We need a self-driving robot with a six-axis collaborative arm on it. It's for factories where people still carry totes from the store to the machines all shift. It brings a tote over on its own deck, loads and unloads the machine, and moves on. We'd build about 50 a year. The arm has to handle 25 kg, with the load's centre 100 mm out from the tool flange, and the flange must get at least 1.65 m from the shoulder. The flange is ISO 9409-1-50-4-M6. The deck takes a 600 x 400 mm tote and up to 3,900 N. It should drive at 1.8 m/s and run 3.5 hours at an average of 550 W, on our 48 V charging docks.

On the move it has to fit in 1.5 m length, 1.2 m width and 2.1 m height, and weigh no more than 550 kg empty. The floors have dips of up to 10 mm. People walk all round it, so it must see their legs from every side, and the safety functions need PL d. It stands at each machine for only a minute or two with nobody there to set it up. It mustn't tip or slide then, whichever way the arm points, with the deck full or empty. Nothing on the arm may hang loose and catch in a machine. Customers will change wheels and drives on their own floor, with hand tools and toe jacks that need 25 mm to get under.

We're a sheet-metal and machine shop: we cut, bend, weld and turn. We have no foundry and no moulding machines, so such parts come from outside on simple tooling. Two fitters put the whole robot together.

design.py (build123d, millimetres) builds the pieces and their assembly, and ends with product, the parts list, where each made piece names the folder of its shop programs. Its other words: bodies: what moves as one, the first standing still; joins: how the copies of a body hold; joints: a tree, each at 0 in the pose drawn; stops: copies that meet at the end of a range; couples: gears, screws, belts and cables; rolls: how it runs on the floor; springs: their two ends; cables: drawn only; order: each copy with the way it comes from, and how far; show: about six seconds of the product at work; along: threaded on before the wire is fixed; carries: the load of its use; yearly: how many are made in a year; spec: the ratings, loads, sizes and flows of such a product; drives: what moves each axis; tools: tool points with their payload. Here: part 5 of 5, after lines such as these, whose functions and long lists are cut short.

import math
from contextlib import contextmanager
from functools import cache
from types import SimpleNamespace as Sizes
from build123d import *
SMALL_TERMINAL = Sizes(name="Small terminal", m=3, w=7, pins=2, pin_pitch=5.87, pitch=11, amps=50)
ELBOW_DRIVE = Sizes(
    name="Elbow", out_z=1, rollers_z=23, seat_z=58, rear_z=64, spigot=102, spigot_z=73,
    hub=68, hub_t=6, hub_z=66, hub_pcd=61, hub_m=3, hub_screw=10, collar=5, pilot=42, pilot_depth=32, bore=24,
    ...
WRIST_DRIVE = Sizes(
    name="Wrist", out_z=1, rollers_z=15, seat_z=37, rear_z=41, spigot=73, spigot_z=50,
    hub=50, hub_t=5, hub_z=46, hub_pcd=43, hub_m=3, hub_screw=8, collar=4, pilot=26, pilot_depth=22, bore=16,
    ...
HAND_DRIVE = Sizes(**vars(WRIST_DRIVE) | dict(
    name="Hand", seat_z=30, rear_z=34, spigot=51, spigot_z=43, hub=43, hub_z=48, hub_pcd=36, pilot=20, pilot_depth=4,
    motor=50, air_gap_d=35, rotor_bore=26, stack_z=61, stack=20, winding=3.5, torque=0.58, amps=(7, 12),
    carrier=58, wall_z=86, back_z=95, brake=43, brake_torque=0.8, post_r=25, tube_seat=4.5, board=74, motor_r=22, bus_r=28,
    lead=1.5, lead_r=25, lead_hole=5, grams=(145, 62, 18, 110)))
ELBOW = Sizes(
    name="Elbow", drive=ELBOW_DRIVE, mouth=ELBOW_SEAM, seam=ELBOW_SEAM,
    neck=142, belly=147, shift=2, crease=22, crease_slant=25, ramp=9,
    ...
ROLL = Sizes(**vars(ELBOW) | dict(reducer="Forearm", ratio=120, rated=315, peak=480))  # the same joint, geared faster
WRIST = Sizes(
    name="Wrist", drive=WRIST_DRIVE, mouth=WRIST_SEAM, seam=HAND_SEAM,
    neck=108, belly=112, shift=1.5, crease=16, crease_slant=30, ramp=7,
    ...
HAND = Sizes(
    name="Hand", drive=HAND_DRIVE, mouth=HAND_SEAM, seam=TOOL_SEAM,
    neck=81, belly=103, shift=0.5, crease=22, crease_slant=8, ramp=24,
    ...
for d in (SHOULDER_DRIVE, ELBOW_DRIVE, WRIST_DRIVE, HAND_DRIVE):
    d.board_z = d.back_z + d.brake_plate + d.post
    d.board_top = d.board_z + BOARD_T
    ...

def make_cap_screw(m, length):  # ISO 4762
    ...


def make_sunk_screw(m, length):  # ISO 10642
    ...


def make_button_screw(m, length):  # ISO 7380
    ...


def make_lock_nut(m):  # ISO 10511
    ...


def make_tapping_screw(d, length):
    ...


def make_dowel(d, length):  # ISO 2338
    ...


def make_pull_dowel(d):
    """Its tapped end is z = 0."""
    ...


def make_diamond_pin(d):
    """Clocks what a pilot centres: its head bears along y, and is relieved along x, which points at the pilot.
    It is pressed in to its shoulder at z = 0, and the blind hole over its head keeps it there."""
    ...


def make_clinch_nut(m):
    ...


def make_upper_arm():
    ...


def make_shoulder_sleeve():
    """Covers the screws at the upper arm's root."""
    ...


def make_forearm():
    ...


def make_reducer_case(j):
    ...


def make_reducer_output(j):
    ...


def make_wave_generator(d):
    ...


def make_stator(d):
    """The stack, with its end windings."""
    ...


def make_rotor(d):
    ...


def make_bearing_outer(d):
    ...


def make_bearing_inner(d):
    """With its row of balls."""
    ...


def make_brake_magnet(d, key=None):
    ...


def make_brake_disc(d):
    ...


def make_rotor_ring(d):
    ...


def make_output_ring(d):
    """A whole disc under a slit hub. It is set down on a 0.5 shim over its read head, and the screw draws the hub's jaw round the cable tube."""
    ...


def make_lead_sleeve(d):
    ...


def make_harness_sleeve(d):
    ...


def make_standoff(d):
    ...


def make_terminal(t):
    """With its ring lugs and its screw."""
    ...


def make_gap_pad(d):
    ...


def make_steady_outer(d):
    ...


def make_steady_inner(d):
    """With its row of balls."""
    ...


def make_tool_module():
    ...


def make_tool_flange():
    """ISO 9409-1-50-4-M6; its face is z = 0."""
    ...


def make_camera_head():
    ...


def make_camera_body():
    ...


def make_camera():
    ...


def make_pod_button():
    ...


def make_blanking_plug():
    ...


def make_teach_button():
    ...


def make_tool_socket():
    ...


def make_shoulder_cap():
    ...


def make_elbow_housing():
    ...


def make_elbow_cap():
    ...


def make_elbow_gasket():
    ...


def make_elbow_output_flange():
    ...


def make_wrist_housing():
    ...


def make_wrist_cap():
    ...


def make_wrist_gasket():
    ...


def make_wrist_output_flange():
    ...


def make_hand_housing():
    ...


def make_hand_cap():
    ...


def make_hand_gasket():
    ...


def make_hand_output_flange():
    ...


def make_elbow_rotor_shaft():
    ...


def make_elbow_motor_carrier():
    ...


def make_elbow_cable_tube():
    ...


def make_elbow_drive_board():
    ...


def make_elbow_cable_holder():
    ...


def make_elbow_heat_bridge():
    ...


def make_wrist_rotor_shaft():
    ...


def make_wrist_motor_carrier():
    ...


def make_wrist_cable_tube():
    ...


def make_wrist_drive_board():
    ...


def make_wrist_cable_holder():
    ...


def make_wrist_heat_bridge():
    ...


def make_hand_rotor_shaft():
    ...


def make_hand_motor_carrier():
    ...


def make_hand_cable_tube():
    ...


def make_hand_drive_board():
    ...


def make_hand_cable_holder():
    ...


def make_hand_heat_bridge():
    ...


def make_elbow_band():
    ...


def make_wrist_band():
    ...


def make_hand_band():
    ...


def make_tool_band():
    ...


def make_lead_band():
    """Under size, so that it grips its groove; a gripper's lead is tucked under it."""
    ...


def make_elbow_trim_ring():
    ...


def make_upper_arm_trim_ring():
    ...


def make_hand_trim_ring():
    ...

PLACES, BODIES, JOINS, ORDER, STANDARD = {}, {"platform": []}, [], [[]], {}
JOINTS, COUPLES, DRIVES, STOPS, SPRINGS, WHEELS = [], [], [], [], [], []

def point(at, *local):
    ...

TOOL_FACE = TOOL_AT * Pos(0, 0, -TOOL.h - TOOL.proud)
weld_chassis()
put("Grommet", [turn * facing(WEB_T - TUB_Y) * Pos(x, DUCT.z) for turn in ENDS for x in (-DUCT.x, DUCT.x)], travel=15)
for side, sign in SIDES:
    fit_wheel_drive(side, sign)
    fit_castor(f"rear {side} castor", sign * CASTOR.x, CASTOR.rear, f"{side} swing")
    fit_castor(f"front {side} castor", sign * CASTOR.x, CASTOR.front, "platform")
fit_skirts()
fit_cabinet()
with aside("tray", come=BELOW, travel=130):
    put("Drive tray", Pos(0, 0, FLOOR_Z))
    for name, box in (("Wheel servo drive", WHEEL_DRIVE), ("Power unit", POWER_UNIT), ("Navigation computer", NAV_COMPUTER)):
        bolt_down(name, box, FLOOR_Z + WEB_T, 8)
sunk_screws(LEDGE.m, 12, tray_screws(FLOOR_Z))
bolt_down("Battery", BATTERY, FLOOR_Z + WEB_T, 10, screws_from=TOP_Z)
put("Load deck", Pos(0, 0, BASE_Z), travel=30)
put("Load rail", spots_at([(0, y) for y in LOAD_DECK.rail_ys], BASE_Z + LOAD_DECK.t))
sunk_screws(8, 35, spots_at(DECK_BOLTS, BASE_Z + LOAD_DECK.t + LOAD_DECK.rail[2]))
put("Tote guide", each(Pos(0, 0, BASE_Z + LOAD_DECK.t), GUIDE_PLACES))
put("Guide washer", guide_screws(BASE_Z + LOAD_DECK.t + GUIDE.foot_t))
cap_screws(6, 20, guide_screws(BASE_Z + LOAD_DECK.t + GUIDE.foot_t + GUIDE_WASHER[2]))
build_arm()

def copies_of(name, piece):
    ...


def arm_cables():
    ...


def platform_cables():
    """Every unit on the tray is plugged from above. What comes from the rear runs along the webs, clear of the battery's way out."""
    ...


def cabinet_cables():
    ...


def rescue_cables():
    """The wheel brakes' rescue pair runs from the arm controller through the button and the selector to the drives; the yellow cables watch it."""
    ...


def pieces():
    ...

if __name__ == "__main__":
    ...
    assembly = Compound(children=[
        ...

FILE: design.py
        *copies_of("Shoulder cap", make_shoulder_cap()),  # Shoulder cap
        *copies_of("Upper arm", make_upper_arm()),  # Upper arm
        *copies_of("Shoulder sleeve", make_shoulder_sleeve()),  # Shoulder sleeve
        *copies_of("Elbow housing", make_elbow_housing()),  # Elbow housing
        *copies_of("Elbow reducer case", make_reducer_case(ELBOW)),  # Elbow reducer case
        *copies_of("Elbow reducer output", make_reducer_output(ELBOW)),  # Elbow reducer output
        *copies_of("Elbow wave generator", make_wave_generator(ELBOW_DRIVE)),  # Elbow wave generator
        *copies_of("Elbow rotor shaft", make_elbow_rotor_shaft()),  # Elbow rotor shaft
        *copies_of("Elbow rotor", make_rotor(ELBOW_DRIVE)),  # Elbow rotor
        *copies_of("Elbow motor carrier", make_elbow_motor_carrier()),  # Elbow motor carrier
        *copies_of("Elbow stator", make_stator(ELBOW_DRIVE)),  # Elbow stator
        *copies_of("Elbow lead sleeve", make_lead_sleeve(ELBOW_DRIVE)),  # Elbow lead sleeve
        *copies_of("Elbow bearing outer ring", make_bearing_outer(ELBOW_DRIVE)),  # Elbow bearing outer ring
        *copies_of("Elbow bearing inner ring", make_bearing_inner(ELBOW_DRIVE)),  # Elbow bearing inner ring
        *copies_of("Elbow brake magnet", make_brake_magnet(ELBOW_DRIVE)),  # Elbow brake magnet
        *copies_of("Elbow brake disc", make_brake_disc(ELBOW_DRIVE)),  # Elbow brake disc
        *copies_of("Elbow rotor encoder ring", make_rotor_ring(ELBOW_DRIVE)),  # Elbow rotor encoder ring
        *copies_of("Elbow standoff", make_standoff(ELBOW_DRIVE)),  # Elbow standoff
        *copies_of("Elbow output flange", make_elbow_output_flange()),  # Elbow output flange
        *copies_of("Elbow cable tube", make_elbow_cable_tube()),  # Elbow cable tube
        *copies_of("Elbow harness sleeve", make_harness_sleeve(ELBOW_DRIVE)),  # Elbow harness sleeve
        *copies_of("Elbow heat bridge", make_elbow_heat_bridge()),  # Elbow heat bridge
        *copies_of("Elbow gap pad", make_gap_pad(ELBOW_DRIVE)),  # Elbow gap pad
        *copies_of("Elbow drive board", make_elbow_drive_board()),  # Elbow drive board
        *copies_of("Elbow output encoder ring", make_output_ring(ELBOW_DRIVE)),  # Elbow output encoder ring
        *copies_of("Elbow cable holder", make_elbow_cable_holder()),  # Elbow cable holder
        *copies_of("Elbow steady outer ring", make_steady_outer(ELBOW_DRIVE)),  # Elbow steady outer ring
        *copies_of("Elbow steady inner ring", make_steady_inner(ELBOW_DRIVE)),  # Elbow steady inner ring
        *copies_of("Upper arm trim ring", make_upper_arm_trim_ring()),  # Upper arm trim ring
        *copies_of("Pull dowel 6", make_pull_dowel(6)),  # Pull dowel 6
        *copies_of("Elbow band", make_elbow_band()),  # Elbow band
        *copies_of("Forearm reducer case", make_reducer_case(ROLL)),  # Forearm reducer case
        *copies_of("Forearm reducer output", make_reducer_output(ROLL)),  # Forearm reducer output
        *copies_of("Forearm wave generator", make_wave_generator(ELBOW_DRIVE)),  # Forearm wave generator
        *copies_of("Elbow trim ring", make_elbow_trim_ring()),  # Elbow trim ring
        *copies_of("Forearm", make_forearm()),  # Forearm
        *copies_of("Wrist housing", make_wrist_housing()),  # Wrist housing
        *copies_of("Wrist reducer case", make_reducer_case(WRIST)),  # Wrist reducer case
        *copies_of("Wrist reducer output", make_reducer_output(WRIST)),  # Wrist reducer output
        *copies_of("Wrist wave generator", make_wave_generator(WRIST_DRIVE)),  # Wrist wave generator
        *copies_of("Wrist rotor shaft", make_wrist_rotor_shaft()),  # Wrist rotor shaft
        *copies_of("Wrist rotor", make_rotor(WRIST_DRIVE)),  # Wrist rotor
        *copies_of("Wrist motor carrier", make_wrist_motor_carrier()),  # Wrist motor carrier
        *copies_of("Wrist stator", make_stator(WRIST_DRIVE)),  # Wrist stator
        *copies_of("Wrist lead sleeve", make_lead_sleeve(WRIST_DRIVE)),  # Wrist lead sleeve
        *copies_of("Wrist bearing outer ring", make_bearing_outer(WRIST_DRIVE)),  # Wrist bearing outer ring
        *copies_of("Wrist bearing inner ring", make_bearing_inner(WRIST_DRIVE)),  # Wrist bearing inner ring
        *copies_of("Wrist brake magnet", make_brake_magnet(WRIST_DRIVE)),  # Wrist brake magnet
        *copies_of("Wrist brake disc", make_brake_disc(WRIST_DRIVE)),  # Wrist brake disc
        *copies_of("Wrist rotor encoder ring", make_rotor_ring(WRIST_DRIVE)),  # Wrist rotor encoder ring
        *copies_of("Wrist standoff", make_standoff(WRIST_DRIVE)),  # Wrist standoff
        *copies_of("Wrist output flange", make_wrist_output_flange()),  # Wrist output flange
        *copies_of("Wrist cable tube", make_wrist_cable_tube()),  # Wrist cable tube
        *copies_of("Wrist harness sleeve", make_harness_sleeve(WRIST_DRIVE)),  # Wrist harness sleeve
        *copies_of("Wrist heat bridge", make_wrist_heat_bridge()),  # Wrist heat bridge
        *copies_of("Wrist gap pad", make_gap_pad(WRIST_DRIVE)),  # Wrist gap pad
        *copies_of("Wrist drive board", make_wrist_drive_board()),  # Wrist drive board
        *copies_of("Small terminal", make_terminal(SMALL_TERMINAL)),  # Small terminal
        *copies_of("Wrist output encoder ring", make_output_ring(WRIST_DRIVE)),  # Wrist output encoder ring
        *copies_of("Wrist cable holder", make_wrist_cable_holder()),  # Wrist cable holder
        *copies_of("Wrist steady outer ring", make_steady_outer(WRIST_DRIVE)),  # Wrist steady outer ring
        *copies_of("Wrist steady inner ring", make_steady_inner(WRIST_DRIVE)),  # Wrist steady inner ring
        *copies_of("Pull dowel 4", make_pull_dowel(4)),  # Pull dowel 4
        *copies_of("Wrist band", make_wrist_band()),  # Wrist band
        *copies_of("Hand housing", make_hand_housing()),  # Hand housing
        *copies_of("Hand reducer case", make_reducer_case(HAND)),  # Hand reducer case
        *copies_of("Hand reducer output", make_reducer_output(HAND)),  # Hand reducer output
        *copies_of("Hand wave generator", make_wave_generator(HAND_DRIVE)),  # Hand wave generator
        *copies_of("Hand rotor shaft", make_hand_rotor_shaft()),  # Hand rotor shaft
        *copies_of("Hand rotor", make_rotor(HAND_DRIVE)),  # Hand rotor
        *copies_of("Hand motor carrier", make_hand_motor_carrier()),  # Hand motor carrier
        *copies_of("Hand stator", make_stator(HAND_DRIVE)),  # Hand stator
        *copies_of("Hand lead sleeve", make_lead_sleeve(HAND_DRIVE)),  # Hand lead sleeve
        *copies_of("Hand bearing outer ring", make_bearing_outer(HAND_DRIVE)),  # Hand bearing outer ring
        *copies_of("Hand bearing inner ring", make_bearing_inner(HAND_DRIVE)),  # Hand bearing inner ring
        *copies_of("Hand brake magnet", make_brake_magnet(HAND_DRIVE)),  # Hand brake magnet
        *copies_of("Hand brake disc", make_brake_disc(HAND_DRIVE)),  # Hand brake disc
        *copies_of("Hand rotor encoder ring", make_rotor_ring(HAND_DRIVE)),  # Hand rotor encoder ring
        *copies_of("Hand standoff", make_standoff(HAND_DRIVE)),  # Hand standoff
        *copies_of("Hand output flange", make_hand_output_flange()),  # Hand output flange
        *copies_of("Hand cable tube", make_hand_cable_tube()),  # Hand cable tube
        *copies_of("Hand harness sleeve", make_harness_sleeve(HAND_DRIVE)),  # Hand harness sleeve
        *copies_of("Hand heat bridge", make_hand_heat_bridge()),  # Hand heat bridge
        *copies_of("Hand gap pad", make_gap_pad(HAND_DRIVE)),  # Hand gap pad
        *copies_of("Hand drive board", make_hand_drive_board()),  # Hand drive board
        *copies_of("Hand output encoder ring", make_output_ring(HAND_DRIVE)),  # Hand output encoder ring
        *copies_of("Hand cable holder", make_hand_cable_holder()),  # Hand cable holder
        *copies_of("Hand steady outer ring", make_steady_outer(HAND_DRIVE)),  # Hand steady outer ring
        *copies_of("Hand steady inner ring", make_steady_inner(HAND_DRIVE)),  # Hand steady inner ring
        *copies_of("Hand trim ring", make_hand_trim_ring()),  # Hand trim ring
        *copies_of("Hand band", make_hand_band()),  # Hand band
        *copies_of("Tool module", make_tool_module()),  # Tool module
        *copies_of("Tool flange", make_tool_flange()),  # Tool flange
        *copies_of("Teach button", make_teach_button()),  # Teach button
        *copies_of("Tool socket", make_tool_socket()),  # Tool socket
        *copies_of("Camera head", make_camera_head()),  # Camera head
        *copies_of("Blanking plug", make_blanking_plug()),  # Blanking plug
        *copies_of("Camera button", make_pod_button()),  # Camera button
        *copies_of("Camera body", make_camera_body()),  # Camera body
        *copies_of("Camera", make_camera()),  # Camera
        *copies_of("Tool band", make_tool_band()),  # Tool band
        *copies_of("Lead band", make_lead_band()),  # Lead band
        *copies_of("Elbow gasket", make_elbow_gasket()),  # Elbow gasket
        *copies_of("Elbow cap", make_elbow_cap()),  # Elbow cap
        *copies_of("Wrist gasket", make_wrist_gasket()),  # Wrist gasket
        *copies_of("Wrist cap", make_wrist_cap()),  # Wrist cap
        *copies_of("Hand gasket", make_hand_gasket()),  # Hand gasket
        *copies_of("Hand cap", make_hand_cap()),  # Hand cap
        *copies_of("Button screw M8x30", make_button_screw(8, 30)),  # Button screw M8x30
        *copies_of("Button screw M4x8", make_button_screw(4, 8)),  # Button screw M4x8
        *copies_of("Cap screw M2x8", make_cap_screw(2, 8)),  # Cap screw M2x8
        *copies_of("Cap screw M3x8", make_cap_screw(3, 8)),  # Cap screw M3x8
        *copies_of("Cap screw M3x10", make_cap_screw(3, 10)),  # Cap screw M3x10
        *copies_of("Cap screw M3x20", make_cap_screw(3, 20)),  # Cap screw M3x20
        *copies_of("Cap screw M3x25", make_cap_screw(3, 25)),  # Cap screw M3x25
        *copies_of("Cap screw M3x40", make_cap_screw(3, 40)),  # Cap screw M3x40
        *copies_of("Cap screw M3x50", make_cap_screw(3, 50)),  # Cap screw M3x50
        *copies_of("Cap screw M4x6", make_cap_screw(4, 6)),  # Cap screw M4x6
        *copies_of("Cap screw M4x8", make_cap_screw(4, 8)),  # Cap screw M4x8
        *copies_of("Cap screw M4x10", make_cap_screw(4, 10)),  # Cap screw M4x10
        *copies_of("Cap screw M4x12", make_cap_screw(4, 12)),  # Cap screw M4x12
        *copies_of("Cap screw M4x20", make_cap_screw(4, 20)),  # Cap screw M4x20
        *copies_of("Cap screw M4x30", make_cap_screw(4, 30)),  # Cap screw M4x30
        *copies_of("Cap screw M4x35", make_cap_screw(4, 35)),  # Cap screw M4x35
        *copies_of("Cap screw M4x40", make_cap_screw(4, 40)),  # Cap screw M4x40
        *copies_of("Cap screw M4x65", make_cap_screw(4, 65)),  # Cap screw M4x65
        *copies_of("Cap screw M4x80", make_cap_screw(4, 80)),  # Cap screw M4x80
        *copies_of("Cap screw M5x8", make_cap_screw(5, 8)),  # Cap screw M5x8
        *copies_of("Cap screw M5x10", make_cap_screw(5, 10)),  # Cap screw M5x10
        *copies_of("Cap screw M5x12", make_cap_screw(5, 12)),  # Cap screw M5x12
        *copies_of("Cap screw M5x16", make_cap_screw(5, 16)),  # Cap screw M5x16
        *copies_of("Cap screw M6x10", make_cap_screw(6, 10)),  # Cap screw M6x10
        *copies_of("Cap screw M6x20", make_cap_screw(6, 20)),  # Cap screw M6x20
        *copies_of("Cap screw M6x30", make_cap_screw(6, 30)),  # Cap screw M6x30
        *copies_of("Cap screw M6x55", make_cap_screw(6, 55)),  # Cap screw M6x55
        *copies_of("Cap screw M8x16", make_cap_screw(8, 16)),  # Cap screw M8x16
        *copies_of("Cap screw M8x20", make_cap_screw(8, 20)),  # Cap screw M8x20
        *copies_of("Cap screw M8x25", make_cap_screw(8, 25)),  # Cap screw M8x25
        *copies_of("Cap screw M8x80", make_cap_screw(8, 80)),  # Cap screw M8x80
        *copies_of("Cap screw M10x40", make_cap_screw(10, 40)),  # Cap screw M10x40
        *copies_of("Clinch nut M4", make_clinch_nut(4)),  # Clinch nut M4
        *copies_of("Clinch nut M5", make_clinch_nut(5)),  # Clinch nut M5
        *copies_of("Countersunk screw M3x8", make_sunk_screw(3, 8)),  # Countersunk screw M3x8
        *copies_of("Countersunk screw M3x10", make_sunk_screw(3, 10)),  # Countersunk screw M3x10
        *copies_of("Countersunk screw M3x25", make_sunk_screw(3, 25)),  # Countersunk screw M3x25
        *copies_of("Countersunk screw M3x30", make_sunk_screw(3, 30)),  # Countersunk screw M3x30
        *copies_of("Countersunk screw M4x8", make_sunk_screw(4, 8)),  # Countersunk screw M4x8
        *copies_of("Countersunk screw M4x10", make_sunk_screw(4, 10)),  # Countersunk screw M4x10
        *copies_of("Countersunk screw M4x12", make_sunk_screw(4, 12)),  # Countersunk screw M4x12
        *copies_of("Countersunk screw M4x50", make_sunk_screw(4, 50)),  # Countersunk screw M4x50
        *copies_of("Countersunk screw M5x12", make_sunk_screw(5, 12)),  # Countersunk screw M5x12
        *copies_of("Countersunk screw M5x16", make_sunk_screw(5, 16)),  # Countersunk screw M5x16
        *copies_of("Countersunk screw M6x12", make_sunk_screw(6, 12)),  # Countersunk screw M6x12
        *copies_of("Countersunk screw M8x20", make_sunk_screw(8, 20)),  # Countersunk screw M8x20
        *copies_of("Countersunk screw M8x35", make_sunk_screw(8, 35)),  # Countersunk screw M8x35
        *copies_of("Diamond pin 3", make_diamond_pin(3)),  # Diamond pin 3
        *copies_of("Diamond pin 4", make_diamond_pin(4)),  # Diamond pin 4
        *copies_of("Diamond pin 5", make_diamond_pin(5)),  # Diamond pin 5
        *copies_of("Diamond pin 6", make_diamond_pin(6)),  # Diamond pin 6
        *copies_of("Diamond pin 8", make_diamond_pin(8)),  # Diamond pin 8
        *copies_of("Dowel 3x10", make_dowel(3, 10)),  # Dowel 3x10
        *copies_of("Dowel 4x12", make_dowel(4, 12)),  # Dowel 4x12
        *copies_of("Dowel 8x20", make_dowel(8, 20)),  # Dowel 8x20
        *copies_of("Dowel 8x24", make_dowel(8, 24)),  # Dowel 8x24
        *copies_of("Lock nut M4", make_lock_nut(4)),  # Lock nut M4
        *copies_of("Tapping screw 2.9x13", make_tapping_screw(2.9, 13)),  # Tapping screw 2.9x13
    ])

product = {
    "name": "Mobile manipulator with a 25 kg collaborative arm",
    "yearly": 50,
    "pieces": pieces(),
    "bodies": BODIES,
    "joins": JOINS,
    "joints": JOINTS,
    "stops": STOPS,
    "springs": SPRINGS,
    "couples": COUPLES,
    # Stretched level with 25 kg whose centre is 100 past the flange, J3 holds 332 N m and J5 62, within their ratings. J2 holds 843:
    #   within its peak, and 3 % over its rating, which is for the average of a cycle, so it passes through that pose and doesn't wait there.
    # The ranges are the controller's, joint by joint; it also keeps the arm off the platform, which no range can say
    # Safely limited speed keeps the parked platform still. Each joint may use this share of its full speed, and takes 0.8 s or more from rest to it, or back:
    #   the load's distance from the shoulder   to 1000   to 1500   beyond
    #   payload to 2 kg                           100 %      75 %     60 %
    #   payload to 10 kg                           70 %      50 %     40 %
    #   payload to 25 kg, or not known             45 %      30 %     15 %
    #   The safety controller works out reach, speeds and ramps from both encoders of each joint, as two channels, and opens the safe lines on a breach.
    #   The payload is set with the tool; if J2's and J3's holding currents say more, the last row holds.
    # Stretched ahead with 25 kg over an empty deck, J1 and J2 thus run at 15 deg/s and ramp at 0.33 rad/s2. J2's ramp pitches the platform with 42 N m
    #   and centrifugal force with 10; its tail stays down to 320. J1's ramp asks 47 N m of the tyres, and its brake 105 to 130; they hold 285 at friction 0.6.
    #   In every row, with all joints at their limits at once and the arm in any direction, the wheels stay down and the tyres hold.
    #   J1's brake stops that stretched arm in 3 deg, and the drawn-in arm from full speed in 60. J2's, closing as it lowers 25 kg, lifts a castor up to 6 mm for a moment.
    "drives": DRIVES,
    "tools": [{"on": "Tool flange-1", "at": point(TOOL_FACE, 0, 0, 0), "payload_kg": 25}],
    "rolls": {"along": [0, -1, 0], "wheels": WHEELS},
    # 48 V, 100 A: the battery (125 A fuse under the load deck), or the dock, to the power unit, whose main contactor the main switch holds.
    #   Its safety contactors feed both wheel servo drives (80 A peak each); one hybrid cable takes phases, brake and encoder to each motor.
    # 48 V, 80 A, drive power: power unit, fuse block, arm contactor, arm controller; the controller dumps braking energy in the resistor.
    #   Two wires run from terminal to terminal: 10 mm2 to J2, 4 mm2 to J4, 1.5 mm2 to J6. A fuse sits in line where they step down; it isn't drawn
    #   Each board's bridge drives its motor through three leads on screw terminals: 70 A peak at J1 and J2, 57 A at J3 and J4, 22 A at J5, 12 A at J6.
    #   It switches at 40 kHz on a bank of ceramic capacitors, which take 1.5 A of ripple each at most.
    # 48 V, 10 A, logic: from the fuse block, past the contactor, to the arm controller; it stays on through every stop.
    #   A twelve-core loom of 0.2 mm2 takes it, the tool's 24 V, both safe lines, the fieldbus and the camera's pair from the controller through J1 to J6.
    #   It starts at the loom fuses: logic 1 A (it draws 0.3), safe line A 1 A (0.2), safe line B 2.5 A (1.8 at 42 V), the tool 2.5 A.
    #   Safe line B and the tool have two cores and two contacts each, and no safe line's pin lies beside a supply's.
    #   The loom's two 0 V cores are the tool's return alone: they pass through each board, and meet the minus only in the arm controller.
    #   Logic and safe lines return through the heavy minus wire, which is never switched. A board that loses it goes dead, and its brake closes.
    #   Each board has a two-way 58 V TVS from each line of the fieldbus to its ground, at the socket.
    #   Each board reads both encoders, its motor's thermistor and its own, and keeps its zero and its count of turns.
    #   J6's outgoing plug serves the tool: camera with its two buttons, teach button, and tool socket (24 V, 2 A, one input, one output).
    # 48 V, safe lines A and B: from the logic feed through the safety controller's relays; a braking motor can't feed them.
    #   A powers each board's gate drivers and its brake switch. B powers the brake's coil (two leads, chopped to 24 V) and enables the bridge.
    #   Either one, opened, takes the torque off and lets the springs close the brakes, whatever the firmware does.
    #   A second switch in the coil's freewheel loop then opens, and a clamp takes the coil's current, so that the brakes close before the arm can fall.
    # 24 V, 10 A from the power unit: navigation computer, and from it corner scanners, light bars, display, buttons and the drives' bus.
    # 24 V, 10 A from the converter: safety controller, side scanners, switch, cell computer with antennas, sign light.
    # 24 V from the arm controller's logic feed: the tool, and the fans; the left one draws air in, the right one blows it out.
    # Scanners: two channels to the safety module and the safety controller. Wheels and arm ramp to rest and are watched there, with power on.
    # Stop buttons, or a ramp that fails: the drives ramp, and then the safe lines, the arm contactor and the wheels' contactors open; all eight brakes close.
    # To free someone without drive power, the selector on the rear panel picks a joint or the wheels. While the button over it is held,
    #   the back-up battery feeds logic and safe lines, that one brake opens, and the shorted winding lets the joint sink slowly.
    #   For the wheels, the arm controller puts 24 V, 1 A for each from that battery on a pair to the wheel drives' release inputs, which feed the brakes' coils
    #   through diodes. The contactors stay open and the windings dead, so the robot can be pushed but can't drive.
    #   A contact of the button and one of the selector lie in series in that pair, so no output or firmware can open the brakes alone.
    #   The safety controller reads a second contact of each, and the pair's voltage before and after them. Unless both are at rest and the pair is dead,
    #   it lets no contactor close, so the first stuck output or contact is found while the other two still part the pair.
    "cables": platform_cables() + cabinet_cables() + rescue_cables() + arm_cables(),
    "order": ORDER[0],
    "show": [
        {"move": {"roll": 500}, "seconds": 1.2},
        {"move": {"J2": -35, "J3": 45, "J5": -10, "J6": 90}, "seconds": 1.3},
        {"move": {"J2": 0, "J3": 75, "J4": 90, "J5": -75, "J6": 0}, "seconds": 1.4},
        {"move": {"J1": 168, "J4": 0, "J6": -360}, "seconds": 3.1},
        {"move": {"J2": -15, "J3": 5, "J5": 10}, "seconds": 1.5},
        {"light": True, "seconds": 0.5}],
    "carries": [{"on": ["Load rail-1", "Load rail-2", "Load rail-3"], "newtons": 3900}],
    "spec": {
        "size": [1044, 1352, 1870],
        "grams": 477000,  # an estimate: arm 81 kg, platform with battery about 266 kg, cabinet about 130 kg
        "volts": 48, "watts": 550, "run_hours": 3.5,
        "mates": [["Tool flange-1", "PCD 50"]]},
}
